A supplier to machine-tool builders needs a synchronous AC servo motor for feed axes. Its customers bolt the motor to a slide or gearbox and clamp a coupling or pulley on the plain shaft. They run it from their own drive in a cabinet. The axis accelerates hard, holds its load at standstill for long spells, and must know its position after a power cut. Another part of the machine holds the axis when the power is off, so no brake is wanted.

The motor works among coolant spray and chips, with no fan or cooling water. Fitters lift it by hoist with the shaft level, and tighten the mounting bolts from the motor's side. The plugs go on last. The drive also needs to read the winding's temperature.

| Item | Target or limit |
|---|---|
| Volume | 3,000 a year |
| Torque | 27 Nm continuous at stall, 90 Nm peak |
| Rated point | 3000 rpm, 5.8 kW |
| Supply | 400 V from a 600 V link; at most 20 A continuous, 60 A peak |
| Radial load | 1.5 kN at the middle of the shaft end; bearing life 12,000 h at 3000 rpm |
| Rotor inertia | at most 75 kg cm² |
| Cross-section | at most 175 mm wide, 220 mm high over the connectors |
| Length behind the flange face | at most 370 mm |
| Mass | at most 30 kg |
| Surroundings | IP65, 40 °C air |
| Mounting | IM B5, spigot and bolt circle of flange FF165: 130 j6 x 3.5, four M10 bolts with 20 mm washers on 165 |
| Shaft end | 32 k6 x 58, no key, M12 centre thread, shoulder level with the flange face |
| Power plug | M40 x 1.5, six poles, nut 46 mm across |
| Signal plug | M23 x 1, 17 poles |
| Position | absolute over 4096 turns, 2048 sine periods a turn |

## Design

Two needs pull against each other: 27 Nm held at standstill without a fan, and a light rotor. At 3000 rpm, 5.8 kW means 5800 / 314 = 18.5 Nm. That gives me two heat cases, copper loss at stall and iron plus copper at speed. The mechanical cases are 90 Nm at the peak and 1.5 kN acting 29 mm in front of the flange.

**Torque inside a 155 mm square**

The flange sets the smallest sensible section. A 20 mm washer on the 165 circle reaches 92.5 mm from the axis. A 155 mm square with its corners cut by 18 reaches 96.9 on the diagonal, so the washer stays on the metal. Inside it I fit a 140 mm stator with a 7.6 mm wall at the flats.

I could use the full 175 mm. The same wall would then hold a 160 mm stator with a bore of about 98 instead of 86, and the stack would shrink from 175 to 134 mm. But inertia goes with the fourth power of the diameter times the length. The larger rotor would pass 80 kg cm², and the limit is 75. I keep 155 and spend length instead.

I choose eight poles, with magnets on the rotor's surface. At about 1.0 T in the gap, the flux per pole is 1.0 x 0.086 x 0.175 / 4 = 3.8 mWb. Half of it passes through the 8 mm of iron behind the slots, at 1.34 T. Six poles would raise that to 1.79 T, or take another 2.7 mm from slots that are 19 mm deep.

The 36 slots hold 36 coils of five turns, each turn being four 1.0 mm wires. Twelve coils in series make 60 turns a phase. The torque constant is then 3/√2 x 60 x 0.945 x 0.086 x 0.175 x 1.0 = 1.81 Nm/A cold, and I estimate 1.64 hot. Stall takes 27 / 1.64 = 16.5 A, or 5.2 A/mm² in the wire. The voltage induced at 3000 rpm is 1.81 x 314 / √3 = 328 V.

Against cogging I could skew the stack, but that would twist every slot, liner and wedge. I turn seven rings of magnets on by steps instead, each a seventh of a slot pitch, and the slots stay straight. A glass band holds the magnets and leaves a 0.6 mm gap.

The stator's field alternates at 200 Hz, so its sheet is 0.35 mm M270-35A. The rotor's flux is steady, and 0.5 mm M400-50A will do. With 500 and 350 sheets a motor, both are stamped in progressive dies.

**A frame that grips the stator and lets the shaft grow**

I could leave out the housing and clamp square sheets between the end shields. That would put 499 sheet joints in the coolant spray, with only resin to seal them. So the stator goes into an extruded 6063 housing, sawn and bored, with a shield at each end.

The stator is shrunk in with 0.25 mm. At 170 °C the bore opens by about 0.49, so the stack drops in freely. Aluminium outgrows steel by 0.0016 mm a kelvin here, which leaves 0.1 mm at 110 °C. At a friction of 0.1, the 90 Nm needs only 0.17 MPa on the joint, and that fit gives several.

The shields have thick lugs beside thin walls, and threads that must be sound. I pour them in gravity dies from A356. Pockets 37.5 mm long in the front shield's corners take the mounting bolts, which are tightened from the motor's side. The housing screws lie behind them on an 85 mm radius, where a 5 mm key still passes through the 11 mm flange holes.

The front bearing locates the shaft. If the rear one did, the shaft end would move with heat: over 245 mm the aluminium outgrows the steel by 0.2 mm in 70 K. The front bearing carries 1500 x 303 / 245.5 = 1.85 kN. A 6207, at 25.7 kN, lasts (25.7 / 1.85)³ million turns, about 14,900 h. A 6206 would reach some 6,500 h, and wouldn't pass over the 32 mm shaft end. At the rear, where the load is 0.35 kN, a 6206 floats in a steel liner against a 120 N wave spring.

The shaft is C45. Its worst section is the 33 mm circlip groove: 73.5 Nm of bending gives 21 MPa and 90 Nm of torque gives 13, together about 30. Both can reverse, so fatigue governs. Tripled for the notch, that makes 90 MPa, well under the 240 or so that C45 bears in reversed bending.

**Spray outside, leads inside**

The lip seal runs on a hardened 100Cr6 sleeve, so the shaft itself can stay soft. Two-millimetre O-rings close both housing joints and both covers, squeezed by a quarter to 1.5. Every cover and housing screw lies outside its seal.

I buy the encoder, bearings, magnets, seal, signal socket and power insert. The encoder isn't spray-proof, so a die-cast A380 cover closes over it. The power socket is part of a die-cast zinc hood, with its axis 23.5 mm above the housing so that the 46 mm nut turns clear.

Three phase leads rise from the rear end turns through a silicone bush into the hood. They and the earth lead each make a loop there, long enough to be drawn out through the socket and crimped. The encoder harness comes made up on its socket and passes a window in the rear shield. A slit grommet closes round it and holds the socket for the winding's temperature sensor.

**Order of closing**

1. Wind and impregnate the stator, and shrink it into the housing.
2. Build the rotor, with the front shield, bearing, cover and seal on its shaft, and slide it in from the front.
3. Fit the rear shield, mate the sensor's plug behind it, and push in the grommet.
4. Fit the encoder, then the earth lead, hood and power insert.
5. Plug in the harness, and close the encoder cover.

For service, the encoder cover has notches and the bearing cover a groove for a lever.

**What holds, and what still has to be shown**

- **Stall torque, 27 Nm:** 16.5 A, under the 20 A limit. Heat is to be tested; I estimate 224 W of copper loss and 5 W/K in all on a mounting plate, a rise of 45 K. But at standstill one phase can carry 16.5 x √2 = 23.3 A steadily and make two thirds of that heat, and the only sensor lies on phase U. The hottest coil has to be worked out before release, and V and W need sensors or a current limit in the drive.
- **Rated point, 5.8 kW at 3000 rpm:** 11.3 A. The 328 V leaves room under 400 V for the winding's own drop. I estimate 270 W of loss and a case at 94 °C in 40 °C air. To be tested. A case that hot burns a hand at a touch. Before release the housing needs a hot-surface sign, which the model doesn't yet show, and the data sheet must call for a guard wherever people can reach the motor.
- **Peak, 90 Nm:** 55 A hot if the iron stays linear. That leaves 5 A for saturation and the 2% lost to the magnets' steps, while the teeth already carry 1.0 x 7.5 / 4 = 1.9 T without current. The torque at 60 A has to be calculated from the field, then tested; if it falls short, the stack must grow.
- **Radial load and life:** met by calculation, 14,900 h against 12,000, and still about 13,900 when the rotor's weight adds 40 N at the front bearing. That is fatigue; grease life isn't shown. Beside a 94 °C case it may end first, so it must be worked out and a hot-running grease specified.
- **Inertia:** met by calculation, about 64 kg cm².
- **Size:** met. The width is 157 mm over the rating plate's screws, the height 199.5 over the hood, and the length 336.
- **Mass:** the estimate is 25.5 kg and a sum over the drawn pieces about 27, both under 30. To be weighed.
- **IP65:** to be tested.
- **Flange, shaft end, plugs, position and temperature signals:** met, to the sizes given: 130 x 3.5 on 165, 32 x 58 with M12, M40 x 1.5, M23 x 1, and 2048 periods a turn over 4096 turns.
- **Volume:** the dies and the extrusion suit 3,000 a year; the pieces aren't costed.
- **Lifting:** threads near both ends keep the shaft level, but the rear one can be used only with the power plug off. Both lie to one side, so the motor hangs rolled.

One trade-off needs a line in the data sheet. The rated current at speed is 11.7 A, the 11.3 plus some for the drag of iron and seal, and a drive limited to that gives only 19.2 Nm at stall. The full 27 Nm needs 16.5 A.

design.py (build123d, millimetres) builds the pieces and their assembly, and ends with product, the parts list, where each made piece names the folder of its shop programs. Its other words: bodies: what moves as one, the first standing still; joins: how the copies of a body hold; joints: a tree, each at 0 in the pose drawn; flexible: thin and springy; cables: drawn only; order: each copy with the way it comes from, and how far; show: about six seconds of the product at work; stands: false if it is held, hung or bolted down; mounted: what a wall, door or bench holds; in_place: wound, tied or threaded where it sits; carries: the load of its use; yearly: how many are made in a year; spec: the ratings, loads, sizes and flows of such a product; drives: what moves each axis. Part 1 of 2:

FILE: design.py
"""Synchronous AC servo motor: 27 Nm, 3000 rpm, eight poles, IM B5, IP65, multiturn encoder, no brake.

Pieces are drawn with Z along the shaft, counted back from the flange face, Y up and X toward the far side.
"""

import functools
import math

from build123d import *


# Frame
HALF = 77.5  # half the square section
CORNER = 18  # legs of the corner chamfers
FRONT_SEAM, REAR_SEAM, BACK = 56, 285, 317
DIAGONALS = (45, 135, 225, 315)
STOCK = 1  # left on the faces of the shields that are machined
SLIP = 0.04  # play of a register, taken off the male part
PRESS = 0.04  # interference of a keyed or clamped ring, or of a plug

# Flange and front shield
FLANGE_T, LIP_T, LIP_IN = 9, 2.5, 0.3
SPIGOT_D, SPIGOT_BORE, SPIGOT_H = 130, 121, 3.5  # 130 j6
BOLT_R, BOLT_HOLE = 82.5, 11  # for M10 bolts with ISO 7089 washers
DISH_Z, PAD_Z, PAD_D = 8, 7.5, 87
POCKET_FLOOR, LUG_Z = 76.7, 46.5  # the floor is measured along the diagonal, where it meets the sides and the lug
POCKET_HALF = HALF * math.sqrt(2) - POCKET_FLOOR
POCKET_DIP, POCKET_WALL = 67.5, 4  # the floor hollows toward the flange, for the bolt's washer and a ring spanner
SEAT_FOOT, SEAT_DIP, SEAT_R, SEAT_W = 77.5, 70.5, 80, 10  # where the milled seats begin: straight on the lug, in an arc behind the flange
EYE_X, EYE_Z, EYE_D, EYE_H, EYE_DEPTH = 28, 12, 13, 0.5, 14  # boss for an M6 lifting eye to DIN 580, whose shank is 13 long
REAR_EYE_X, REAR_EYE_Z = 12, 306  # a second thread behind the power socket, so that the motor hangs level; the eye's ring turns clear of both sockets
WEB_Z, GUTTER_Z, ROOM_R, RIB_T = 12, 7, 72, 3
HUB_R, HUB_BORE, RIB_END = 40.5, 63, 25

# Housing
REGISTER_D, REGISTER_L, REGISTER_PLAY = 147, 8, 0.1
FRONT_PLAY = 0.2  # as turned; the shrunk-in stator swells the front spigot to a close slip fit
CORD, GLAND_W, GLAND_DEPTH, GLAND_LAND = 2, 2.65, 1.5, 2.5  # O-ring grooves to ISO 3601-2
SHRINK = 0.25  # the stator is shrunk in at 170 C; 0.1 of this is left at 110 C, and holds some 2000 Nm
LAND_D, ENTRY_D = 138.6, 140.2  # the stator slides through the entry and stops on the land
TIE_R, TIE_DEPTH = 85, 19
VOID = ((73.5, 38), (73.5, 53), (67, 53), (60, 47), (66, 38))  # beside each corner boss
WINDOW_Z, WINDOW_L, WINDOW_W, WINDOW_R = 242, 12, 30, 5.5  # for the leads
BUSH_WALL, BUSH_FLANGE, BUSH_NECK, BUSH_BEAD = 1.2, 0.8, 9.3, 0.6  # lines the window
EARTH_X, EARTH_Z = 10, 263.5  # the housing stays bare under the hood

# Stator
STATOR_D, STATOR_BORE, SHEET, SHEETS, STACK_Z = 140, 86, 0.35, 500, 60  # thin low-loss sheet: about 130 W in the iron at 200 Hz
STACK = round(SHEET * SHEETS)
STACK_END = STACK_Z + STACK
SLOTS, SPAN, TOOTH = 36, 4, 4
SLOT_PITCH = 360 / SLOTS
MOUTH, TIP_R, NECK_R, SLOT_R = 2.5, 44, 45, 62
WELDS, WELD_NOTCH = 6, 1.5
LINER_T, LINER_R, CUFF, RESIN = 0.25, 46, 2.5, 0.02
INNER_LAYER, OUTER_LAYER, HEAD_IN, HEAD_R = (46.6, 54.2), (54.5, 61.5), 47.5, 64
SEPARATOR_LAP, PAPER_R, PAPER_T = 3, 54.27, 0.2
STRAIGHT, KNUCKLE, END_TURN, NOSE_R = 4, 19, 28, 4
HEAD_HALF = 4.2  # degrees that an end turn fills on each side of its middle
PHASE_COILS = (0, 1, 5)  # of every nine slots: a pair, and a lone coil whose current runs the other way

# Rotor
POLES, MAGNET_ROWS, MAGNET_ARC, GLUE = 8, 7, 36, 0.05
CORE_D, CORE_BORE, MAGNET_D, BAND_D = 77, 44, 84, 84.8
CORE_SHEET, CORE_SHEETS, CORE_WELDS, CORE_NOTCH = 0.5, 350, 4, 1  # its flux is steady, so the rotor takes thicker, cheaper sheet
AIR_HOLE, AIR_HOLE_R = 8, 29.5
KEY_W, KEY_DEPTH = 6, 2.5
TAB_TIP = CORE_BORE / 2 - KEY_DEPTH + 0.3
RING_D, RING_T, RING_SEAT, COLLAR_D = MAGNET_D - 2 * GLUE, 5, 46, 49.5
RING_PRESS = 0.08  # an elastic-plastic fit to DIN 7190, which stays tight in a hot rotor

# Shaft
END_D, END_L, SHOULDER_Z = 32, 58, 0  # cylindrical shaft end 32 k6 x 58 to DIN 748-3, its shoulder level with the flange face
UNDERCUT_W, UNDERCUT_DEPTH = 2.5, 0.3  # DIN 509 E
TIP_Z = SHOULDER_Z - END_L
CENTRE_THREAD, CENTRE_DEPTH, CENTRE_D, CENTRE_RELIEF, CENTRE_CONE = 28, 37, 13, 6, 2  # centre hole DIN 332 DS M12
K5 = 0.01  # oversize of the ground seats
FRONT_BEARING, FRONT_BEARING_Z = (35, 72, 17), 20  # 6207
REAR_BEARING, REAR_BEARING_Z = (30, 62, 16), 266  # 6206
FRONT_ABUTMENT, REAR_ABUTMENT, TAIL_D, TAIL_Z = 42, 37, 26, 288
CLIP_T, CLIP_GROOVE, CLIP_SLOT = 1.5, 33, 1.6  # DIN 471
TAPER_D, TAPER_L, TAPER_DEPTH = 9.25, 12, 14  # encoder seat 1:10
DRAW_THREAD, DRAW_DEPTH = 29, 32  # M5 behind the taper

# Bearing cover, seal and retainer
COVER_D, COVER_Z, COVER_STEP_D, COVER_END = 86, 4.5, 65, 14.5
COVER_SCREWS, COVER_SCREW_R = 8, 36.5
COVER_ANGLES = [k * 360 / COVER_SCREWS for k in range(COVER_SCREWS)]
COVER_THREAD = 8.1  # blind, so that no water passes the seals
PRY_D, PRY_W = 82, 1.2  # a groove behind the rim, to lever the cover out
SEAL, SEAL_Z = (40, 52, 7), 5.5
SLEEVE_Z, SLEEVE_L, SLEEVE_BORE = 3.5, 11, 34.98
SLEEVE_NOSE, SLEEVE_LEAD = 37, 2.6  # lead-in of 30 degrees for the seal's lip, to ISO 6194-1
RETAINER_D, RETAINER_T, RETAINER_SCREW_R, RETAINER_THREAD = 86, 6, 39.5, 6.5
RETAINER_Z = FRONT_BEARING_Z + FRONT_BEARING[2]
HUB_END = RETAINER_Z - 0.3  # short of the retainer, which clamps the bearing's outer ring

# Rear shield and encoder
REAR_TAPER, REAR_WALL, REAR_LUG = 0.5, 4, 9
REAR_HUB_Z, REAR_HUB_R = 264, 38
CORED_AT, CORED_D, CORED_DEPTH = (46, 68), 6.5, 7  # beside each lug
LINER_D, LINER_LIP, LINER_LEDGE, SPRING_H = 67, 2, 5, 2.8
LINER_PRESS, LINER_PLAY = 0.09, 0.05  # stays tight when hot; pressing it in closes its bore by 0.03
SPRING_BITE = 0.15  # the spring is 4.5 high when free, and is drawn only this far into each seat
SPRING_Z = REAR_BEARING_Z + REAR_BEARING[2]
LINER_END = SPRING_Z + SPRING_H + LINER_LIP
ENCODER_BORE, ENCODER_D, ENCODER_RING, ENCODER_L = 65, 56, 14.7, 42
ENCODER_Z = TAIL_Z + 1
ENCODER_SCREW_Z = TAIL_Z - TAPER_L + 35
LUG_W, LUG_R, LUG_SLOT_Z = 3, 35.5, 299
WELL_D, WELL_Z = 103, 307
GROMMET_R, GROMMET_ANGLE, GROMMET_W, GROMMET_L = 44.8, 25, 10, 22  # its window in the well's floor passes both plugs
GROMMET_RIM, GROMMET_T, GROMMET_SLIT = 1, 2, 1.6  # the cover's spigot lies on its rim
HARNESS_D, HARNESS_AT, COUPLER_AT = 3.7, 6, -4  # places along the grommet
HARNESS_R, HARNESS_ANGLE = math.hypot(GROMMET_R, HARNESS_AT), GROMMET_ANGLE + math.degrees(math.atan2(HARNESS_AT, GROMMET_R))
COUPLER, COUPLER_PLUG, COUPLER_GRIP = (5, 7.5, 10), (3.6, 6, 8), 5  # the sensor's two-pin socket and plug, and how deep they mate
CAP_HALF, CAP_FLANGE, CAP_END, CAP_WALL, CAP_BORE, CAP_SCREW_R, CAP_THREAD = 55, 4, 336, 2.5, 95, 63, 9.1
CAP_STOCK = 0.3
CAP_NOTCH, CAP_NOTCH_AT = (5, 12, 1.8), 28  # deep, wide, high: two notches under the flange, to lever the cover off

# Power connector
HOOD_Z, HOOD_HALF, HOOD_BASE, HOOD_R, HOOD_WALL = 240.5, 33, 8, 21, 2.5
HOOD_AXIS = 23.5
HOOD_END_WALL = 5
HOOD_SCREW_AT, HOOD_SCREW_SEAT, HOOD_THREAD = 27.5, 3.8, 7.3
SOCKET_D, SOCKET_PITCH, SOCKET_L, SOCKET_BORE = 40, 1.5, 13, 35  # M40 x 1.5 socket, size 1.5
THREAD_DEPTH, THREAD_ROOT, RELIEF_W, RELIEF_D = 0.9, 0.25, 2.5, 37.7
INSERT_D, INSERT_L, INSERT_COLLAR, INSERT_PLAY = 32, 15, 5, 0.2  # an O-ring in its collar seals it in the socket's bore
LATCH_Z, LATCH_BARB, INSERT_KEY = -3.4, 0.55, 2.9
POWER_PINS = {"U": (9.5, 0), "V": (0, -9.5), "W": (-9.5, 0), "PE": (0, 9.5)}
BRAKE_PINS = ((8.3, 8.3), (-8.3, 8.3))
PIN_TAIL, PIN_REACH = 6, 9
GASKET_T, GASKET_SET, GASKET_RECESS = 1.5, 1.2, (48, 63.4)  # the hood lands on its rim, metal on metal

# Signal connector: M23 x 1 socket with a 28 mm flange
SIGNAL_X, SIGNAL_Z, SIGNAL_Y, SIGNAL_AXIS = 42, 301, HALF - 1.5, 21
SIGNAL_FLANGE, SIGNAL_FLANGE_T, SIGNAL_SCREW_AT, SIGNAL_THREAD = 28, 3, 11.3, 5.8
SIGNAL_HOLE, SIGNAL_DEPTH = 14, 25  # passes the harness with its plugs

# Rating plate
PLATE_Z, PLATE_Y, PLATE_L, PLATE_H, PLATE_T, PLATE_SCREW_AT, PLATE_THREAD = 87.5, 33, 57, 21, 0.5, 25, 4.2


def half_section(*points):
    """Face through (r, z) points to revolve about Z; a third number rounds that corner."""
    return Plane.XZ * figure(*points)


def figure(*points):
    """Flat face through (x, y) points; a third number rounds that corner."""
    with BuildSketch() as face:
        Polygon(*[p[:2] for p in points], align=None)
        for x, y, radius in (p for p in points if len(p) == 3):
            fillet(face.vertices().sort_by_distance((x, y, 0))[0], radius)
    return face.sketch


def oblong(length, width, radius):
    with BuildSketch() as face:
        RectangleRounded(length, width, radius)
    return face.sketch


def polar(r, angle):
    return r * math.cos(math.radians(angle)), r * math.sin(math.radians(angle))


def corners(at):
    return [(sx * at, sy * at) for sx in (1, -1) for sy in (1, -1)]


def frame_points(inset=0.0):
    """The square with its four chamfers, set in by the same amount all round."""
    h = HALF - inset
    f = HALF - CORNER - inset * math.tan(math.pi / 8)
    return [(h, f), (f, h), (-f, h), (-h, f), (-h, -f), (-f, -h), (f, -h), (h, -f)]


def frame(z, inset=0.0):
    return Pos(0, 0, z) * figure(*frame_points(inset))


def top(y):
    """Level plane at height y, with its x along X and its y toward the shaft end."""
    return Plane((0, y, 0), x_dir=(1, 0, 0), z_dir=(0, 1, 0))


def drilled(d, depth, core=None, core_depth=0.0):
    """A hole down from z = 0: a thread or plain bore d, and the tap drill with its point below it."""
    core, core_depth = core or d, core_depth or depth
    point = core / 2 / math.tan(math.radians(70))
    step = [(d / 2, -depth), (core / 2, -depth)] if core < d else []
    with BuildPart() as hole:
        revolve(half_section((0, 0), (d / 2, 0), *step, (core / 2, -core_depth), (0, -core_depth - point)), Axis.Z)
    return hole.part


FLIP = Rot(180, 0, 0)  # turns a hole or a screw to face the shaft end
UPRIGHT = Rot(-90, 0, 0)  # to face upward
NEAR_SIDE = Rot(0, -90, 0)  # to face the side with the rating plate
BORED = {2: (1.6, 1.5), 3: (2.5, 1), 4: (3.3, 1.8), 6: (5, 2), 8: (6.8, 3)}  # tap drill, and how much deeper it goes


def tapped(d, depth):
    core, more = BORED[d]
    return drilled(d, depth, core, depth + more)


def corner_cut(*points):
    """A prism across the corner on +X, from (distance along the diagonal, z) points."""
    return extrude(half_section(*points), amount=HALF, both=True)


def rib(inner, outer, sunk, foot, crest):
    """A drafted rib along +X that stands on the face z = foot, with round roots, and is sunk into it."""
    half = RIB_T / 2
    side = [(half + 2.5, sunk), (half + 2, foot), (half + 0.5, foot, 1.2), (half, crest, 1)]
    with BuildPart() as web:
        extrude(Plane.YZ.offset(inner) * figure(*side, *[(-y, *rest) for y, *rest in reversed(side)]), amount=outer - inner, dir=(1, 0, 0))
    return web.part


def pocket_core(sunk=0.0):
    """What lies under the floor of the corner pocket on +X; sunk sets the floor further in."""

    def section(z):
        dip = POCKET_DIP + (POCKET_FLOOR - 0.3 - POCKET_DIP) * (z - FLANGE_T - STOCK) / (LUG_Z - FLANGE_T - STOCK)
        rise = (POCKET_FLOOR - dip) * 1.25**2
        with BuildSketch(Plane.XY.offset(z)) as face:
            with BuildLine():
                arc = ThreePointArc((dip + rise - sunk, -1.25 * POCKET_HALF), (dip - sunk, 0), (dip + rise - sunk, 1.25 * POCKET_HALF))
                Polyline(arc @ 1, (50, 1.25 * POCKET_HALF), (50, -1.25 * POCKET_HALF), arc @ 0)
            make_face()
        return face.sketch

    with BuildPart() as core:
        loft([section(GUTTER_Z - 1), section(LUG_Z)], ruled=True)
    return core.part


@functools.cache
def pocket_wall(thickness):
    """The corner on +X, from that far under the pocket's floor outward."""
    with BuildPart() as wall:
        with Locations((POCKET_DIP - 10, 0, GUTTER_Z - 0.5)):
            Box(2 * HALF, 2.4 * POCKET_HALF, LUG_Z - GUTTER_Z, align=(Align.MIN, Align.CENTER, Align.MIN))
        add(pocket_core(thickness), mode=Mode.SUBTRACT)
    return wall.part


@functools.cache
def corner_pocket():
    with BuildPart() as pocket:
        corner_cut((100, FLANGE_T + 0.3), (POCKET_DIP - 1, FLANGE_T + STOCK + 0.1), (POCKET_DIP - 1, LUG_Z - STOCK - 0.1), (100, LUG_Z - 0.3))
        Box(2 * HALF, 2.4 * POCKET_HALF, 2 * FRONT_SEAM, align=(Align.MIN, Align.CENTER, Align.CENTER), mode=Mode.INTERSECT)
        add(pocket_core(), mode=Mode.SUBTRACT)
        floor = pocket.faces().sort_by(Axis.X)[0]
        fillet(floor.edges().sort_by(SortBy.LENGTH)[-2:], 2.5)
    return pocket.part


@functools.cache
def front_casting():
    rear, hub_rear, dish = FRONT_SEAM + STOCK, HUB_END + STOCK, SPIGOT_BORE / 2
    with BuildPart() as casting:
        extrude(frame(LIP_T), amount=rear - LIP_T, dir=(0, 0, 1))
        loft([frame(-STOCK, 0.1), frame(LIP_T)])
        revolve(half_section((0, 0), (SPIGOT_D / 2 + 3, 0), (SPIGOT_D / 2 + 3, -STOCK), (SPIGOT_D / 2 + STOCK + 0.15, -STOCK, 1.5),
                             (SPIGOT_D / 2 + STOCK, -SPIGOT_H - STOCK), (0, -SPIGOT_H - STOCK)), Axis.Z)
        # room for the end turns round the bearing hub; its gutter follows the dish and keeps the wall even
        with BuildPart(mode=Mode.SUBTRACT):
            revolve(half_section((0, rear), (ROOM_R + 0.5, rear), (ROOM_R - 0.5, GUTTER_Z, 1.5), (dish + 4, GUTTER_Z, 1.5), (dish + 0.5, WEB_Z, 3),
                                 (HUB_R + 0.6, WEB_Z, 2), (HUB_R, hub_rear), (0, hub_rear)), Axis.Z)
            with PolarLocations(0, 4, DIAGONALS[0]):
                add(pocket_wall(POCKET_WALL), mode=Mode.SUBTRACT)
        with Locations((0, 0, WEB_Z)), PolarLocations(RETAINER_SCREW_R, 4, DIAGONALS[0]):
            Cone(4.1, 3.5, hub_rear - WEB_Z, align=(Align.CENTER, Align.CENTER, Align.MIN))
        with PolarLocations(0, COVER_SCREWS):
            add(rib(HUB_R - 2, ROOM_R + 1, GUTTER_Z - 1, WEB_Z, RIB_END))
        loft([Pos(EYE_X, HALF - EYE_DEPTH + 1, z) * oblong(11 - shrink, EYE_DEPTH - shrink, 3)
              for z, shrink in ((GUTTER_Z - 1, 0), (EYE_Z + 5, 0.8))])  # closes the eye's thread
        # dished face, with a pad for the bearing cover
        revolve(half_section((0, -SPIGOT_H - STOCK), (SPIGOT_BORE / 2, -SPIGOT_H - STOCK), (SPIGOT_BORE / 2 - 0.7, DISH_Z, 4),
                             (PAD_D / 2 + 0.5, DISH_Z), (PAD_D / 2 - 0.5, PAD_Z - STOCK), (0, PAD_Z - STOCK)), Axis.Z, mode=Mode.SUBTRACT)
        seat = FRONT_BEARING[1] / 2 - STOCK
        revolve(half_section((0, 0), (HUB_BORE / 2 - STOCK - 0.6, 0), (HUB_BORE / 2 - STOCK, FRONT_BEARING_Z + STOCK), (seat - 0.5, FRONT_BEARING_Z + STOCK, 1.5),
                             (seat, hub_rear), (0, hub_rear)), Axis.Z, mode=Mode.SUBTRACT)
        with PolarLocations(0, 4, DIAGONALS[0]):
            add(corner_pocket(), mode=Mode.SUBTRACT)
        with Locations(Pos(EYE_X, HALF + EYE_H, EYE_Z) * UPRIGHT):
            Cone(EYE_D / 2 + 0.2, EYE_D / 2, 6, align=(Align.CENTER, Align.CENTER, Align.MAX))
            Cone(1.7, 2.2, 9, align=(Align.CENTER, Align.CENTER, Align.MAX), mode=Mode.SUBTRACT)
    return casting.part


def make_front_shield():
    mouth, seat = REGISTER_D / 2, FRONT_BEARING[1] / 2
    with BuildPart() as shield:
        add(front_casting())
        # flange face, spigot and pad
        revolve(half_section((100, 0), (SPIGOT_D / 2, 0), (SPIGOT_D / 2, -SPIGOT_H + 0.5), (SPIGOT_D / 2 - 0.5, -SPIGOT_H), (PAD_D / 2 + 1, -SPIGOT_H),
                             (PAD_D / 2 + 1, PAD_Z), (HUB_BORE / 2 + 0.55, PAD_Z), (HUB_BORE / 2 - 0.55, PAD_Z + 3), (0, PAD_Z + 3), (0, -10), (100, -10)),
                Axis.Z, mode=Mode.SUBTRACT)
        extrude(frame(LIP_T, -5) - frame(LIP_T, LIP_IN), amount=5, dir=(0, 0, -1), mode=Mode.SUBTRACT)
        # register for the housing, seat for the 6207 and bore for the cover
        revolve(half_section((0, 0), (HUB_BORE / 2, 0), (HUB_BORE / 2, FRONT_BEARING_Z), (seat, FRONT_BEARING_Z), (seat, HUB_END - 0.5), (seat + 0.5, HUB_END),
                             (RETAINER_D / 2 + 1, HUB_END), (RETAINER_D / 2 + 1, FRONT_SEAM - REGISTER_L - 0.3), (mouth, FRONT_SEAM - REGISTER_L - 0.3),
                             (mouth, FRONT_SEAM - 1.5), (mouth + 0.55, FRONT_SEAM), (100, FRONT_SEAM), (100, 60), (0, 60)), Axis.Z, mode=Mode.SUBTRACT)
        with BuildPart(mode=Mode.PRIVATE) as seats:
            corner_cut((100, LUG_Z - SEAT_W), (SEAT_FOOT, LUG_Z - SEAT_W), (SEAT_FOOT, LUG_Z), (100, LUG_Z))
            with Locations((SEAT_DIP + SEAT_R, 0, FLANGE_T)):
                Cylinder(SEAT_R, SEAT_W, align=(Align.CENTER, Align.CENTER, Align.MIN))
        with PolarLocations(0, 4, DIAGONALS[0]):
            add(seats.part, mode=Mode.SUBTRACT)
        with PolarLocations(BOLT_R, 4, DIAGONALS[0]):
            Cylinder(BOLT_HOLE / 2, 2 * FLANGE_T + 2, mode=Mode.SUBTRACT)
            Cone(BOLT_HOLE / 2 + 1.2, BOLT_HOLE / 2, 1.2, mode=Mode.SUBTRACT)
        with Locations((0, 0, FRONT_SEAM)), PolarLocations(TIE_R, 4, DIAGONALS[0]):
            Cylinder(4.5, 2 * (FRONT_SEAM - LUG_Z + 1), mode=Mode.SUBTRACT)
        with Locations(*[Pos(*polar(COVER_SCREW_R, a), PAD_Z) * FLIP for a in COVER_ANGLES]):
            add(tapped(4, COVER_THREAD), mode=Mode.SUBTRACT)
        with Locations((0, 0, HUB_END)), PolarLocations(RETAINER_SCREW_R, 4, DIAGONALS[0]):
            add(tapped(3, RETAINER_THREAD), mode=Mode.SUBTRACT)
        with Locations(Pos(EYE_X, HALF + EYE_H, EYE_Z) * UPRIGHT):
            add(tapped(6, EYE_DEPTH), mode=Mode.SUBTRACT)
    return shield.part


def housing_voids():
    """Eight channels of the extrusion, which keep its walls even."""
    pair = [list(VOID), [(y, x) for x, y in reversed(VOID)]]
    return [Rot(0, 0, turn) * figure(*[(*p, 2) for p in void]) for turn in (0, 90, 180, 270) for void in pair]


def register(seam, way):
    """Outside of a housing spigot from the seam to its end, as (r, z) points; way is -1 at the front."""
    r = (REGISTER_D - (FRONT_PLAY if seam == FRONT_SEAM else REGISTER_PLAY)) / 2
    floor, far = REGISTER_D / 2 - GLAND_DEPTH, GLAND_LAND + GLAND_W
    return [(r, seam + way * z) for r, z in ((r, 0), (r, GLAND_LAND), (floor, GLAND_LAND), (floor, far), (r, far), (r, REGISTER_L - 1), (r - 0.5, REGISTER_L))]


def make_housing():
    front, rear, bore = FRONT_SEAM - REGISTER_L, REAR_SEAM + REGISTER_L, (STATOR_D - SHRINK) / 2
    with BuildPart() as housing:
        extrude(frame(FRONT_SEAM) - [Pos(0, 0, FRONT_SEAM) * void for void in housing_voids()], amount=REAR_SEAM - FRONT_SEAM, dir=(0, 0, 1))
        revolve(half_section((0, front), *reversed(register(FRONT_SEAM, -1)), *register(REAR_SEAM, 1), (0, rear)), Axis.Z)
        revolve(half_section((0, front), (LAND_D / 2 + 0.5, front), (LAND_D / 2, front + 0.5), (LAND_D / 2, STACK_Z), (bore, STACK_Z),
                             (bore, STACK_END), (ENTRY_D / 2, STACK_END + 1), (ENTRY_D / 2, rear - 1.5), (ENTRY_D / 2 + 0.5, rear), (0, rear)), Axis.Z, mode=Mode.SUBTRACT)
        with Locations(*[Pos(*polar(TIE_R, a), FRONT_SEAM) * FLIP for a in DIAGONALS], *[Pos(*polar(TIE_R, a), REAR_SEAM) for a in DIAGONALS]):
            add(tapped(8, TIE_DEPTH), mode=Mode.SUBTRACT)
        with BuildSketch(top(HALF)):
            with Locations((0, -WINDOW_Z)):
                RectangleRounded(WINDOW_W, WINDOW_L, WINDOW_R)
            with Locations((EARTH_X, -EARTH_Z)):
                Circle(2)
        extrude(amount=-12, mode=Mode.SUBTRACT)
        with Locations(*[Pos(x, HALF, HOOD_Z + z) * UPRIGHT for x, z in corners(HOOD_SCREW_AT)]):
            add(tapped(4, HOOD_THREAD), mode=Mode.SUBTRACT)
        with Locations(*[Pos(-HALF, PLATE_Y, PLATE_Z + z) * NEAR_SIDE for z in (-PLATE_SCREW_AT, PLATE_SCREW_AT)]):
            add(tapped(2, PLATE_THREAD), mode=Mode.SUBTRACT)
    return housing.part


def screw_pocket(z, grow, cut_back):
    """Outline of a rear screw pocket on +X; under the signal socket it is cut back on one side."""
    inner, outer, flats = TIE_R - 7.5 - grow, TIE_R + 7.5 + grow, 103 + 1.4 * grow
    side = [(outer, 7.5 + grow, 2), (inner, 7.5 + grow, 3)] if cut_back else [(outer, flats - outer, 3), (inner, flats - inner, 2)]
    return Pos(0, 0, z) * figure((inner, inner - flats, 2), (outer, outer - flats, 3), *side)


def signal_core():
    """The cored hole under the signal socket."""
    with BuildPart() as pin:
        with Locations(Pos(SIGNAL_X, HALF + 1, SIGNAL_Z) * UPRIGHT):
            Cone(SIGNAL_HOLE / 2 - STOCK - 0.6, SIGNAL_HOLE / 2 - STOCK, SIGNAL_DEPTH + 2.5, align=(Align.CENTER, Align.CENTER, Align.MAX))
    return pin.part


def lug_cores():
    """Eight short pins of the die, which thin the corners of the rear shield."""
    with BuildPart() as pins:
        with PolarLocations(0, 4), Locations(*[(x, y, REAR_SEAM - STOCK) for x, y in (CORED_AT, CORED_AT[::-1])]):
            Cone(CORED_D / 2, CORED_D / 2 - 0.5, CORED_DEPTH, align=(Align.CENTER, Align.CENTER, Align.MIN))
        fillet(pins.edges().group_by(Axis.Z)[-1], 1.5)
    return pins.part


@functools.cache
def rear_casting():
    front, back, hub_front, wall, floor = REAR_SEAM - STOCK, BACK + STOCK, REAR_HUB_Z - STOCK, BACK - REAR_WALL, WELL_Z - REAR_WALL
    well, liner, bore = WELL_D / 2 - STOCK, LINER_D / 2 - STOCK, ENCODER_BORE / 2 - STOCK
    with BuildPart() as casting:
        loft([frame(front), frame(back, REAR_TAPER)])
        revolve(half_section((0, front), (ROOM_R + 0.5, front), (ROOM_R - 0.4, wall, 3), (well + 5, wall, 2), (well + 4.6, floor, 3), (0, floor)), Axis.Z, mode=Mode.SUBTRACT)
        revolve(half_section((0, hub_front), (REAR_HUB_R, hub_front), (REAR_HUB_R + 1, floor - 1), (REAR_HUB_R + 2, floor), (0, floor)), Axis.Z)
        with PolarLocations(0, 4):
            add(rib(REAR_HUB_R - 1, ROOM_R + 2, wall + 1, wall, floor - 6))
        with Locations((0, 0, wall + 1)), PolarLocations(CAP_SCREW_R, 4, DIAGONALS[0]):
            Cone(4, 4.4, 10, align=(Align.CENTER, Align.CENTER, Align.MAX))
        loft([Pos(REAR_EYE_X, HALF - EYE_DEPTH + 1.5, z) * oblong(11 - shrink, EYE_DEPTH - shrink, 3)
              for z, shrink in ((wall + 1, 0), (REAR_EYE_Z - 5, 0.8))])  # closes the eye's thread
        revolve(half_section((0, hub_front), (liner, hub_front), (bore - 0.6, LINER_END), (bore, WELL_Z),
                             (well - 0.4, WELL_Z, 1.5), (well, back), (0, back)), Axis.Z, mode=Mode.SUBTRACT)
        for angle in DIAGONALS:
            with BuildPart(mode=Mode.PRIVATE) as pocket:
                loft([screw_pocket(z, grow, cut_back=angle == DIAGONALS[0]) for z, grow in ((REAR_SEAM + REAR_LUG, 0), (back, 0.7))])
                fillet(pocket.faces().sort_by(Axis.Z)[0].edges(), 1)
            add(Rot(0, 0, angle) * pocket.part, mode=Mode.SUBTRACT)
        add([signal_core(), lug_cores()], mode=Mode.SUBTRACT)
    return casting.part


def make_rear_shield():
    mouth, liner, bore, well = REGISTER_D / 2, LINER_D / 2, ENCODER_BORE / 2, WELL_D / 2
    with BuildPart() as shield:
        add(rear_casting())
        # register, seat for the liner and the encoder's 65 H7 bore
        revolve(half_section((0, 260), (100, 260), (100, REAR_SEAM), (mouth + 0.55, REAR_SEAM), (mouth, REAR_SEAM + 1.5), (mouth, REAR_SEAM + REGISTER_L + 0.3),
                             (REAR_HUB_R + 5, REAR_SEAM + REGISTER_L + 0.3), (REAR_HUB_R + 5, REAR_HUB_Z), (liner + 0.5, REAR_HUB_Z), (liner, REAR_HUB_Z + 0.5),
                             (liner, LINER_END), (bore, LINER_END), (bore, WELL_Z - 0.5), (bore + 0.5, WELL_Z), (0, WELL_Z)), Axis.Z, mode=Mode.SUBTRACT)
        revolve(half_section((0, WELL_Z), (well, WELL_Z), (well, BACK - 1.5), (well + 0.55, BACK), (100, BACK), (100, 320), (0, 320)), Axis.Z, mode=Mode.SUBTRACT)
        with Locations((0, 0, REAR_SEAM)), PolarLocations(TIE_R, 4, DIAGONALS[0]):
            Cylinder(4.5, 2 * REAR_LUG + 2, mode=Mode.SUBTRACT)
        with Locations((0, 0, BACK)), PolarLocations(CAP_SCREW_R, 4, DIAGONALS[0]):
            add(tapped(4, CAP_THREAD), mode=Mode.SUBTRACT)
        with BuildSketch(Plane.XY.offset(LUG_SLOT_Z)):  # for the encoder's lug
            SlotCenterPoint((0, -bore), (0, -LUG_R), LUG_W)
        extrude(amount=WELL_Z + 1 - LUG_SLOT_Z, mode=Mode.SUBTRACT)
        with BuildSketch(Plane.XY.offset(WELL_Z)):  # window for the harness and the sensor's lead
            with PolarLocations(GROMMET_R, 1, GROMMET_ANGLE):
                SlotOverall(GROMMET_L, GROMMET_W, rotation=90)
        extrude(amount=-REAR_WALL - 1, mode=Mode.SUBTRACT)
        with Locations(Pos(REAR_EYE_X, HALF, REAR_EYE_Z) * UPRIGHT):
            add(tapped(6, EYE_DEPTH), mode=Mode.SUBTRACT)
        # seat of the signal socket
        with Locations((SIGNAL_X, SIGNAL_Y, SIGNAL_Z)):
            Box(SIGNAL_FLANGE + 2, 5, 40, align=(Align.CENTER, Align.MIN, Align.CENTER), mode=Mode.SUBTRACT)
        with Locations(Pos(SIGNAL_X, SIGNAL_Y, SIGNAL_Z) * UPRIGHT):
            add(drilled(SIGNAL_HOLE, SIGNAL_DEPTH), mode=Mode.SUBTRACT)
            with Locations(*corners(SIGNAL_SCREW_AT)):
                add(tapped(3, SIGNAL_THREAD), mode=Mode.SUBTRACT)
    return shield.part


def cap_flange():
    with BuildPart() as flange:
        loft([Pos(0, 0, z) * oblong(2 * half, 2 * half, radius)
              for z, half, radius in ((-CAP_STOCK, CAP_HALF, 12), (CAP_FLANGE, CAP_HALF - 0.15, 11.85))])
    return flange.part


def cap_notches():
    deep, wide, high = CAP_NOTCH
    with BuildPart() as notches:
        with BuildSketch(Plane.XY.offset(-CAP_STOCK)):
            with PolarLocations(0, 2), Locations((CAP_HALF, CAP_NOTCH_AT)):
                RectangleRounded(2 * deep, wide, 2)
        extrude(amount=high + CAP_STOCK, taper=8)
        fillet(notches.edges().group_by(Axis.Z)[-1], 0.8)
    return notches.part


@functools.cache
def cap_casting():
    bore, spigot = CAP_BORE / 2, WELL_D / 2 + CAP_STOCK + 0.2
    with BuildPart() as casting:
        add(cap_flange())
        height = CAP_END - BACK
        revolve(half_section((0, -REGISTER_L), (spigot - 0.2, -REGISTER_L), (spigot + 0.1, -CAP_STOCK, 0.8), (spigot + 1.5, -CAP_STOCK), (spigot + 1.5, CAP_FLANGE),
                             (bore + CAP_WALL + 0.3, CAP_FLANGE, 1.5), (bore + CAP_WALL - 0.3, height, 6), (0, height)), Axis.Z)
        revolve(half_section((0, -REGISTER_L), (bore + 0.3, -REGISTER_L), (bore - 0.5, height - CAP_WALL, 3.5), (0, height - CAP_WALL)), Axis.Z, mode=Mode.SUBTRACT)
        with Locations((0, 0, CAP_FLANGE / 2)), PolarLocations(CAP_SCREW_R, 4, DIAGONALS[0]):
            Cone(2.2, 2.5, CAP_FLANGE + 1, mode=Mode.SUBTRACT)
        add(cap_notches(), mode=Mode.SUBTRACT)
    return casting.part


def cap_spigot():
    r, floor, far = WELL_D / 2 - SLIP, WELL_D / 2 - GLAND_DEPTH, GLAND_LAND + GLAND_W
    return [(r, 0), (r, -GLAND_LAND), (floor, -GLAND_LAND), (floor, -far), (r, -far), (r, 1 - REGISTER_L), (r - 0.5, -REGISTER_L)]


def make_encoder_cover():
    with BuildPart() as cover:
        add(cap_casting())
        revolve(half_section(*cap_spigot(), (80, -REGISTER_L), (80, 0)), Axis.Z, mode=Mode.SUBTRACT)
    return cover.part


def make_bearing_cover():
    r, seal, spigot = COVER_D / 2, SEAL[1] / 2, (HUB_BORE - SLIP) / 2
    stop, floor, gland = SEAL_Z + SEAL[2], HUB_BORE / 2 - GLAND_DEPTH, PAD_Z + GLAND_LAND
    with BuildPart() as cover:
        revolve(half_section((seal + 0.4, COVER_Z + 0.5), (COVER_STEP_D / 2 - 0.5, COVER_Z + 0.5), (COVER_STEP_D / 2, COVER_Z), (r - 0.3, COVER_Z), (r, COVER_Z + 0.3),
                             (r, PAD_Z - PRY_W), (PRY_D / 2, PAD_Z - PRY_W), (PRY_D / 2, PAD_Z), (spigot, PAD_Z), (spigot, gland), (floor, gland),
                             (floor, gland + GLAND_W), (spigot, gland + GLAND_W), (spigot, COVER_END - 0.5), (spigot - 0.5, COVER_END), (seal - 2.5, COVER_END), (seal - 2.5, stop),
                             (seal, stop), (seal, COVER_Z + 1.5)), Axis.Z)
        with PolarLocations(COVER_SCREW_R, COVER_SCREWS):
            Cylinder(2.25, 2 * COVER_END, mode=Mode.SUBTRACT)
    return cover.part


def make_bearing_retainer():
    r, bore = RETAINER_D / 2, HUB_BORE / 2
    with BuildPart() as retainer:
        revolve(half_section((bore, 0), (r - 0.5, 0), (r, 0.5), (r, RETAINER_T - 0.5), (r - 0.5, RETAINER_T), (bore, RETAINER_T)), Axis.Z)
        with PolarLocations(RETAINER_SCREW_R, 4, DIAGONALS[0]):
            Cylinder(1.7, 2 * RETAINER_T, mode=Mode.SUBTRACT)
    return retainer.part


def make_bearing_liner():
    r, bore, length = (LINER_D + LINER_PRESS) / 2, (REAR_BEARING[1] + LINER_PLAY) / 2, LINER_END - REAR_HUB_Z
    with BuildPart() as liner:
        revolve(half_section((bore + 0.5, 0), (r, 0), (r, length - 0.6), (r - 0.3, length), (bore - LINER_LEDGE, length), (bore - LINER_LEDGE, length - LINER_LIP),
                             (bore, length - LINER_LIP), (bore, 0.5)), Axis.Z)
    return liner.part


def make_seal_sleeve():
    r, bore = SEAL[0] / 2, SLEEVE_BORE / 2
    with BuildPart() as sleeve:
        revolve(half_section((bore, 0), (SLEEVE_NOSE / 2, 0), (r, SLEEVE_LEAD), (r, SLEEVE_L), (bore + 0.5, SLEEVE_L), (bore, SLEEVE_L - 0.5)), Axis.Z)
    return sleeve.part


def shaft_steps():
    """The shaft's diameters from the drive end on, as (d, from z, to z)."""
    front_stop, ring, core_end = FRONT_BEARING_Z + FRONT_BEARING[2], STACK_Z - RING_T, STACK_Z + STACK + RING_T + 2
    return [(END_D + K5, TIP_Z, SHOULDER_Z), (FRONT_BEARING[0] + K5, SHOULDER_Z, front_stop), (FRONT_ABUTMENT, front_stop, ring - 5), (COLLAR_D, ring - 5, ring),
            (RING_SEAT, ring, STACK_Z - 0.5), (CORE_BORE, STACK_Z - 0.5, core_end), (REAR_ABUTMENT, core_end, REAR_BEARING_Z),
            (REAR_BEARING[0] + K5, REAR_BEARING_Z, SPRING_Z + 0.5), (TAIL_D, SPRING_Z + 0.5, TAIL_Z)]


def shaft_outline():
    """(r, z) points along the shaft, with a lead-in where each diameter begins."""
    points = []
    for d, start, end in shaft_steps():
        lead = 1 if start == TIP_Z else 0.4
        points += [(d / 2 - lead, start), (d / 2, start + lead)] if end <= STACK_Z - RING_T else [(d / 2, start)]
        points += [(d / 2, end - lead), (d / 2 - lead, end)] if end >= STACK_Z - RING_T else [(d / 2, end)]
    return points


def undercut():
    """(r, z) points of the relief at the shaft end's shoulder."""
    r = (END_D + K5) / 2
    return [(r, SHOULDER_Z - UNDERCUT_W), (r - UNDERCUT_DEPTH, SHOULDER_Z - UNDERCUT_W + UNDERCUT_DEPTH / math.tan(math.radians(15))), (r - UNDERCUT_DEPTH, SHOULDER_Z)]


KEYWAY = (STACK_Z - 0.5, STACK_Z + STACK + RING_T + 4)


def make_shaft():
    with BuildPart() as shaft:
        revolve(half_section((0, TIP_Z), *shaft_outline(), (0, TAIL_Z)), Axis.Z)
        revolve(half_section(*undercut(), (END_D / 2 + 1, SHOULDER_Z), (END_D / 2 + 1, SHOULDER_Z - UNDERCUT_W)), Axis.Z, mode=Mode.SUBTRACT)
        with Locations((0, 0, FRONT_BEARING_Z - CLIP_SLOT / 2)):
            Cylinder(COLLAR_D / 2, CLIP_SLOT, mode=Mode.SUBTRACT)
            Cylinder(CLIP_GROOVE / 2, CLIP_SLOT)
        with Locations(Pos(0, 0, TIP_Z) * FLIP):
            add(drilled(12, CENTRE_THREAD, 10.2, CENTRE_DEPTH), mode=Mode.SUBTRACT)
            add(drilled(CENTRE_D, CENTRE_RELIEF), mode=Mode.SUBTRACT)
            Cone(CENTRE_D / 2, CENTRE_D / 2 + CENTRE_CONE * math.tan(math.pi / 6), CENTRE_CONE, align=(Align.CENTER, Align.CENTER, Align.MAX), mode=Mode.SUBTRACT)
        with Locations((0, 0, TAIL_Z)):
            add(drilled(5, DRAW_THREAD, 4.2, DRAW_DEPTH), mode=Mode.SUBTRACT)
            Cone(TAPER_D / 2 - TAPER_DEPTH / 20, TAPER_D / 2, TAPER_DEPTH, align=(Align.CENTER, Align.CENTER, Align.MAX), mode=Mode.SUBTRACT)
        with BuildSketch(top(CORE_BORE / 2 - KEY_DEPTH)):  # takes the tabs of the rotor laminations
            with Locations((0, -sum(KEYWAY) / 2)):
                SlotCenterToCenter(KEYWAY[1] - KEYWAY[0], KEY_W, rotation=90)
        extrude(amount=5, mode=Mode.SUBTRACT)
    return shaft.part


def make_balancing_ring(seat):  # drilled at its face as the rotor's balance asks
    r, bore = RING_D / 2, (seat - RING_PRESS) / 2
    with BuildPart() as ring:
        revolve(half_section((bore + 0.5, 0), (r, 0), (r, RING_T), (bore, RING_T), (bore, 0.5)), Axis.Z)
    return ring.part


def slot_half(r):
    """Half the width of a slot at r, between teeth with parallel flanks."""
    half_pitch = math.radians(SLOT_PITCH / 2)
    return r * math.tan(half_pitch) - TOOTH / 2 / math.cos(half_pitch)


def both_sides(*points):
    """Closes a figure that is given on one side of the X axis."""
    return [*[(x, -y, *rest) for x, y, *rest in points], *reversed(points)]


def slot_points():
    return both_sides((STATOR_BORE / 2 - 1, MOUTH / 2), (TIP_R, MOUTH / 2), (NECK_R, slot_half(NECK_R)), (SLOT_R, slot_half(SLOT_R), 0.8))


def make_stator_lamination():
    slot = figure(*slot_points())
    with BuildPart() as lamination:
        with BuildSketch():
            Circle(STATOR_D / 2)
            Circle(STATOR_BORE / 2, mode=Mode.SUBTRACT)
            with PolarLocations(0, SLOTS):
                add(slot, mode=Mode.SUBTRACT)
            with PolarLocations(STATOR_D / 2, WELDS, SLOT_PITCH / 2):  # grooves for the stack's weld seams
                Circle(WELD_NOTCH, mode=Mode.SUBTRACT)
        extrude(amount=SHEET)
    return lamination.part


def make_rotor_lamination():
    with BuildPart() as lamination:
        with BuildSketch():
            Circle(CORE_D / 2)
            Circle((CORE_BORE - PRESS) / 2, mode=Mode.SUBTRACT)
            with Locations((0, TAB_TIP)):
                RectangleRounded(KEY_W - SLIP, KEY_DEPTH + 2, 0.5, align=(Align.CENTER, Align.MIN))
            with PolarLocations(AIR_HOLE_R, POLES):
                Circle(AIR_HOLE / 2, mode=Mode.SUBTRACT)
            with PolarLocations(CORE_D / 2, CORE_WELDS, 180 / POLES):  # grooves for the pack's weld seams, between the poles
                Circle(CORE_NOTCH, mode=Mode.SUBTRACT)
        extrude(amount=CORE_SHEET)
    return lamination.part


def make_magnet():
    inner, length = CORE_D / 2 + GLUE, STACK / MAGNET_ROWS - GLUE
    with BuildPart() as magnet:
        revolve(half_section((inner, 0), (MAGNET_D / 2, 0), (MAGNET_D / 2, length), (inner, length)), Axis.Z, MAGNET_ARC)
    return magnet.part


def make_band():
    with BuildPart() as band:
        with BuildSketch():
            Circle(BAND_D / 2)
            Circle(MAGNET_D / 2, mode=Mode.SUBTRACT)
        extrude(amount=STACK + 2 * RING_T)
    return band.part


def slot_fill(inner, outer, gap):
    """The slot between two radii, less a gap at each flank."""
    return both_sides((inner, slot_half(inner) - gap), (outer, slot_half(outer) - gap))


def make_slot_liner():
    """Its two lips are folded over the coil, one on the other, and lap by the slot's width."""
    def skin(start, gap):
        floor = SLOT_R - gap
        return figure(*both_sides((start, slot_half(start) - gap), (floor, slot_half(floor) - gap, 0.8 - gap)))

    def flank(r, side, gap=RESIN + LINER_T):
        return r, side * (slot_half(r) - gap)

    fold, under = LINER_R + LINER_T, LINER_R + LINER_T + 2 * RESIN
    with BuildPart() as liner:
        with BuildSketch():
            add(skin(LINER_R, RESIN))
            add(skin(under + LINER_T, RESIN + LINER_T), mode=Mode.SUBTRACT)
            # the joint between the lips, open to the coil on one side and to the tooth on the other
            add(figure(flank(under + LINER_T, 1), flank(fold, 1), flank(fold, -1, 0.3), flank(LINER_R, -1, 0.3), flank(LINER_R, -1, 0), flank(under, -1, 0),
                       flank(under, 1, 0.35), flank(under + LINER_T, 1, 0.35)), mode=Mode.SUBTRACT)
        extrude(amount=STACK + 2 * CUFF)
    return liner.part


def make_layer_separator():
    """A channel over the coil side at the bottom of the slot; its legs lie against the liner."""
    start, end, gap = INNER_LAYER[1] + RESIN, OUTER_LAYER[0] + SEPARATOR_LAP, 2 * RESIN + LINER_T
    with BuildPart() as separator:
        with BuildSketch():
            add(figure(*slot_fill(start, end, gap)))
            add(figure(*slot_fill(start + LINER_T, end + 1, gap + LINER_T)), mode=Mode.SUBTRACT)
        extrude(amount=STACK + 2 * CUFF)
    return separator.part


def make_phase_paper():  # lies where the two layers of the end turns cross; its flaps between the coil groups aren't drawn
    with BuildPart() as paper:
        with BuildSketch():
            Circle(PAPER_R + PAPER_T)
            Circle(PAPER_R, mode=Mode.SUBTRACT)
        extrude(amount=KNUCKLE - CUFF - 2 * RESIN)
    return paper.part


def make_slot_wedge():
    with BuildPart() as wedge:
        extrude(figure(*both_sides((TIP_R + 0.1, MOUTH / 2), (NECK_R, slot_half(NECK_R) - 2 * RESIN), (LINER_R, slot_half(LINER_R) - 2 * RESIN))),
                amount=STACK + 2 * CUFF, dir=(0, 0, 1))
    return wedge.part


def head_fill(inner, outer):
    spread = math.tan(math.radians(HEAD_HALF))
    return both_sides((inner, inner * spread), (outer, outer * spread))


def make_coil():  # five turns of four wires, drawn as one bundle
    """A lap coil: one side lies in the inner layer, the other in the outer layer four slots on. Its noses lie on +X."""
    swing, middle = SPAN * SLOT_PITCH / 2, STACK / 2
    with BuildPart() as coil:
        for layer, head, way, skins in ((INNER_LAYER, (HEAD_IN, INNER_LAYER[1] - 0.2), -1, 1), (OUTER_LAYER, (OUTER_LAYER[0] + 0.3, HEAD_R), 1, 2)):
            bar, leg = figure(*slot_fill(*layer, RESIN + skins * (RESIN + LINER_T))), figure(*head_fill(*head))
            rows = [(bar, STRAIGHT, 1), *[(leg, STRAIGHT + (KNUCKLE - STRAIGHT) * k / 3, 1 - k / 3) for k in (1, 2, 3)]]
            sections = [Rot(0, 0, way * swing * share) * Pos(0, 0, middle + end * (middle + z)) * face
                        for end in (-1, 1) for face, z, share in rows[::end]]
            loft(sections, ruled=True)
        with BuildPart(mode=Mode.PRIVATE) as nose:
            extrude(Pos(0, 0, STACK + KNUCKLE) * figure(*head_fill(HEAD_IN, HEAD_R)), amount=END_TURN - KNUCKLE, dir=(0, 0, 1))
            fillet(nose.edges().group_by(Axis.Z)[-1].filter_by(Axis.Y), NOSE_R)
        add([nose.part, nose.part.mirror(Plane.XY.offset(middle))])
    return coil.part


def make_lacing():  # one stitch; the cord runs on from stitch to stitch
    inner, outer = LINER_R, HEAD_R + 0.25

    def loop(grow):
        return half_section((inner - grow, 2 - grow, 1 + grow), (outer + grow, 2 - grow, 1 + grow),
                            (outer + grow, END_TURN + grow, NOSE_R + grow), (HEAD_IN - 0.2 - grow, END_TURN + grow, NOSE_R + grow))

    with BuildPart() as lacing:
        extrude(loop(0.4) - loop(0), amount=1.5, both=True)
    return lacing.part


SENSOR = (2.5, 5, 5)  # thick, wide, long


def make_sensor():
    with BuildPart() as sensor:
        Box(*SENSOR, align=(Align.MIN, Align.CENTER, Align.MIN))
        fillet(sensor.edges().filter_by(Axis.Y).group_by(Axis.X)[-1], 1)
    return sensor.part


SPLICE = (4, 9.5, 8)  # thick, wide, long


def make_star_splice():
    with BuildPart() as splice:
        Box(*SPLICE, align=(Align.MIN, Align.CENTER, Align.MIN))
        fillet(splice.edges().filter_by(Axis.Z), 1)
    return splice.part


def arch(radius, foot, z):
    """Section of the hood: a half round on sides that spread by one degree down to its foot."""
    spread = radius + (HOOD_AXIS - foot) * math.tan(math.radians(1.2))
    with BuildSketch() as face:
        with BuildLine():
            Polyline((-radius, HOOD_AXIS), (-spread, foot), (spread, foot), (radius, HOOD_AXIS))
            ThreePointArc((radius, HOOD_AXIS), (0, HOOD_AXIS + radius), (-radius, HOOD_AXIS))
        make_face()
    return Pos(0, 0, z) * face.sketch


def hood_room():
    """The hollow of the hood, open downward."""
    front, back = HOOD_END_WALL - HOOD_HALF, HOOD_HALF - HOOD_END_WALL
    with BuildPart() as room:
        extrude(arch(HOOD_R - HOOD_WALL, 0, -HOOD_HALF), amount=2 * HOOD_HALF, dir=(0, 0, 1))
        extrude(Plane.YZ * figure((0, front - 0.4), (45, front + 0.6), (45, back - 0.6), (0, back + 0.4)), amount=HOOD_HALF, both=True, mode=Mode.INTERSECT)
        fillet(room.edges().filter_by(lambda e: e.center().Y > 1 and abs(e.center().Z) > HOOD_HALF / 2), 0.6)
    return room.part


def gasket_recess():
    with BuildPart() as recess:
        with BuildSketch(top(0)):
            RectangleRounded(*GASKET_RECESS, 3)
        extrude(amount=GASKET_SET, taper=4)
    return recess.part


SOCKET_END = HOOD_HALF + SOCKET_L
INSERT_SEAT = HOOD_HALF - 2
RELIEF_Z = HOOD_HALF + 1
THREAD_START, THREAD_TURNS = RELIEF_Z + RELIEF_W - 0.75, 7

@functools.cache
def hood_casting():
    with BuildPart() as casting:
        extrude(Pos(0, 0, -HOOD_HALF) * figure((-HOOD_HALF, 0), (HOOD_HALF, 0), (HOOD_HALF - 0.2, HOOD_BASE, 0.6), (0.2 - HOOD_HALF, HOOD_BASE, 0.6)),
                amount=2 * HOOD_HALF, dir=(0, 0, 1))
        extrude(arch(HOOD_R, 1, -HOOD_HALF), amount=2 * HOOD_HALF, dir=(0, 0, 1))
        fillet(casting.edges().filter_by(Axis.Z).filter_by(lambda e: abs(e.center().Y - HOOD_BASE) < 0.01 and abs(e.center().X) < HOOD_R + 1), 0.8)
        tube, bore, seat = SOCKET_D / 2, SOCKET_BORE / 2, INSERT_D / 2
        with BuildPart(mode=Mode.PRIVATE) as socket:
            revolve(half_section((0, HOOD_HALF), (tube + 0.55, HOOD_HALF), (tube + 0.3, SOCKET_END), (0, SOCKET_END)), Axis.Z)
        with BuildPart(mode=Mode.PRIVATE) as mouth:
            revolve(half_section((0, INSERT_SEAT - 7), (seat - 0.5, INSERT_SEAT - 7), (seat - 0.3, INSERT_SEAT + 0.3), (bore - 0.55, INSERT_SEAT + 0.3),
                                 (bore - 0.3, SOCKET_END), (0, SOCKET_END)), Axis.Z)
            with BuildSketch(Plane.XY.offset(SOCKET_END)):  # way for the insert's key
                with Locations((0, 0.15 - bore)):
                    RectangleRounded(INSERT_KEY + 0.8, 5, 0.7, align=(Align.CENTER, Align.MIN))
            extrude(amount=-SOCKET_L - HOOD_END_WALL - 1.5, taper=1)
        with Locations((0, HOOD_AXIS, 0)):
            add(socket.part)
            add(mouth.part, mode=Mode.SUBTRACT)
        add([hood_room(), gasket_recess()], mode=Mode.SUBTRACT)
        with BuildSketch(Plane.XY.offset(-HOOD_HALF)):  # sunk panel on the front
            with Locations((0, HOOD_BASE + 6)):
                RectangleRounded(35, 7.5, 0.8)
        extrude(amount=0.4, taper=15, mode=Mode.SUBTRACT)
        with BuildSketch(top(0)):  # cored from below
            with Locations((HOOD_SCREW_AT + 0.5, 0), (-HOOD_SCREW_AT - 0.5, 0)):
                RectangleRounded(5, 2 * HOOD_SCREW_AT - 13, 2)
        extrude(amount=HOOD_BASE - 3, taper=3, mode=Mode.SUBTRACT)
        fillet(casting.edges(Select.LAST).group_by(Axis.Y)[-1], 0.6)
        with BuildPart(mode=Mode.PRIVATE) as hole:
            revolve(half_section((0, 0), (2.2, 0), (2.35, HOOD_SCREW_SEAT), (3.7, HOOD_SCREW_SEAT), (3.85, HOOD_BASE), (0, HOOD_BASE)), Axis.Z)
        with Locations(*[Pos(x, 0, z) * UPRIGHT for x, z in corners(HOOD_SCREW_AT)]):
            add(hole.part, mode=Mode.SUBTRACT)
    return casting.part


def make_connector_hood():
    tube, bore, seat, relief = SOCKET_D / 2, SOCKET_BORE / 2, INSERT_D / 2, RELIEF_D / 2
    with BuildPart(mode=Mode.PRIVATE) as turned:
        revolve(half_section((relief, RELIEF_Z), (relief, RELIEF_Z + RELIEF_W), (tube, RELIEF_Z + RELIEF_W), (tube, SOCKET_END - 1), (tube - 1, SOCKET_END),
                             (tube + 2, SOCKET_END), (tube + 2, RELIEF_Z)), Axis.Z)
    with BuildPart(mode=Mode.PRIVATE) as bored:
        revolve(half_section((0, INSERT_SEAT - 5), (seat, INSERT_SEAT - 5), (seat, INSERT_SEAT), (bore, INSERT_SEAT), (bore, SOCKET_END - 1.2),
                             (bore + 0.5, SOCKET_END), (0, SOCKET_END)), Axis.Z)
    root, flank = tube - THREAD_DEPTH, THREAD_ROOT / 2 + (THREAD_DEPTH + 0.1) * math.tan(math.pi / 6)
    groove = sweep(half_section((root, -THREAD_ROOT / 2), (tube + 0.1, -flank), (tube + 0.1, flank), (root, THREAD_ROOT / 2)),
                   Helix(SOCKET_PITCH, SOCKET_PITCH, root), is_frenet=True)
    with BuildPart() as hood:
        add(hood_casting())
        with Locations((0, HOOD_AXIS, 0)):
            add([turned.part, bored.part], mode=Mode.SUBTRACT)
        for k in range(THREAD_TURNS):
            with Locations((0, HOOD_AXIS, THREAD_START + k * SOCKET_PITCH)):
                add(groove, mode=Mode.SUBTRACT)
    return hood.part


GASKET, GASKET_WINDOW = [size - 0.4 for size in GASKET_RECESS], (2 * (HOOD_R - HOOD_WALL) + 2, 2 * (HOOD_HALF - HOOD_END_WALL) + 1)


def make_hood_gasket():
    with BuildPart() as gasket:
        with BuildSketch():
            RectangleRounded(*GASKET, 2.8)
            RectangleRounded(*GASKET_WINDOW, 1, mode=Mode.SUBTRACT)
        extrude(amount=GASKET_T)
    return gasket.part


def bush_outline(z, grow):
    return Pos(0, 0, z) * oblong(WINDOW_W + 2 * grow, WINDOW_L + 2 * grow, WINDOW_R + grow)


def make_lead_bush():
    """Its flange lies on z = 0, and its bead springs out under the housing's wall."""
    with BuildPart() as bush:
        extrude(bush_outline(0, 1.5), amount=BUSH_FLANGE)
        extrude(bush_outline(0, 0), amount=-BUSH_NECK)
        loft([bush_outline(-BUSH_NECK, BUSH_BEAD), bush_outline(-BUSH_NECK - 1.5, -0.2)])
        extrude(bush_outline(0, -BUSH_WALL), amount=BUSH_NECK + 2, both=True, mode=Mode.SUBTRACT)
    return bush.part


def make_grommet():
    """Its rim lies on z = 0. The harness snaps in through the slit at its end, and the sensor's socket sticks in the square hole."""
    with BuildPart() as grommet:
        with BuildSketch():
            SlotOverall(GROMMET_L + 2 * GROMMET_RIM, GROMMET_W + 2 * GROMMET_RIM, rotation=90)
        extrude(amount=GROMMET_T)
        with BuildSketch():
            SlotOverall(GROMMET_L + 0.2, GROMMET_W + 0.2, rotation=90)
        extrude(amount=-REAR_WALL)
        chamfer(grommet.edges().group_by(Axis.Z)[0], 0.6)
        with BuildSketch():
            with Locations((0, HARNESS_AT)):
                Circle(HARNESS_D / 2)
                Rectangle(GROMMET_SLIT, GROMMET_L, align=(Align.CENTER, Align.MIN))
            with Locations((0, COUPLER_AT)):
                RectangleRounded(COUPLER[0] - 0.1, COUPLER[1] - 0.1, 0.6)
        extrude(amount=2 * REAR_WALL, both=True, mode=Mode.SUBTRACT)
    return grommet.part


def make_sensor_socket():
    with BuildPart() as socket:
        with BuildSketch():
            RectangleRounded(*COUPLER[:2], 0.6)
        extrude(amount=COUPLER[2])
        extrude(coupler_key(PRESS), amount=COUPLER_GRIP, dir=(0, 0, 1), mode=Mode.SUBTRACT)
    return socket.part


def coupler_key(tight=0.0):
    """Section of the sensor's plug, with one corner cut as its key."""
    a, b = (COUPLER_PLUG[0] - tight) / 2, (COUPLER_PLUG[1] - tight) / 2
    return figure((a, b - 1), (a - 1, b), (-a, b), (-a, -b), (a, -b))


def make_sensor_plug():
    with BuildPart() as plug:
        extrude(coupler_key(), amount=COUPLER_PLUG[2], dir=(0, 0, 1))
        chamfer(plug.edges().group_by(Axis.Z)[-1], 0.3)
    return plug.part


def make_power_insert():
    r, collar = (INSERT_D - INSERT_PLAY) / 2, SOCKET_BORE / 2 - 0.1
    floor, land = SOCKET_BORE / 2 - GLAND_DEPTH, (INSERT_COLLAR - GLAND_W) / 2
    with BuildPart(mode=Mode.PRIVATE) as relief:  # frees a latch on three sides
        with Locations((r - 2, 0, 1.5 - INSERT_L)):
            Box(4, 6.6, INSERT_L + LATCH_Z - 0.7, align=(Align.MIN, Align.CENTER, Align.MIN))
        with Locations((r - 1.1, 0, LATCH_Z)):
            Box(4, 5, INSERT_L, align=(Align.MIN, Align.CENTER, Align.MAX), mode=Mode.SUBTRACT)
    with BuildPart(mode=Mode.PRIVATE) as barb:
        revolve(half_section((r - 0.5, LATCH_Z - 4), (r, LATCH_Z - 4), (INSERT_D / 2 + LATCH_BARB, LATCH_Z), (r - 0.5, LATCH_Z)), Axis.Z, 16)
    with BuildPart() as insert:
        revolve(half_section((0, -INSERT_L), (r - 0.5, -INSERT_L), (r, 1 - INSERT_L), (r, 0), (collar, 0, 0.5), (collar, land), (floor, land),
                             (floor, land + GLAND_W), (collar, land + GLAND_W), (collar, INSERT_COLLAR), (0, INSERT_COLLAR)), Axis.Z)
        with PolarLocations(0, 2):
            add(relief.part, mode=Mode.SUBTRACT)
        with PolarLocations(0, 2, -8):
            add(barb.part)
        with Locations((0, 0.2 - r, 0)):  # key for the hood
            Box(INSERT_KEY, 2, 3, align=(Align.CENTER, Align.CENTER, Align.MAX))
        with Locations((0, 1.3 - SOCKET_BORE / 2, INSERT_COLLAR)):  # key for the plug
            Box(3, 2, PIN_REACH - 2, align=(Align.CENTER, Align.CENTER, Align.MIN))
        for places, d in ((POWER_PINS.values(), 3.6), (BRAKE_PINS, 2)):
            with Locations(*places):
                Cylinder(d / 2, 4 * INSERT_L, mode=Mode.SUBTRACT)
    return insert.part


def make_contact(d):
    r, tail, tip = d / 2, -INSERT_L - PIN_TAIL, INSERT_COLLAR + PIN_REACH
    with BuildPart() as contact:
        revolve(half_section((0, tail), (r + 0.6, tail), (r + 0.6, -INSERT_L), (r, -INSERT_L), (r, tip, 0.8 * r), (0, tip)), Axis.Z)
    return contact.part


SIGNAL_NECK, SIGNAL_RING = 17, (23, 17, 29)  # the ring's diameter, and where it begins and ends
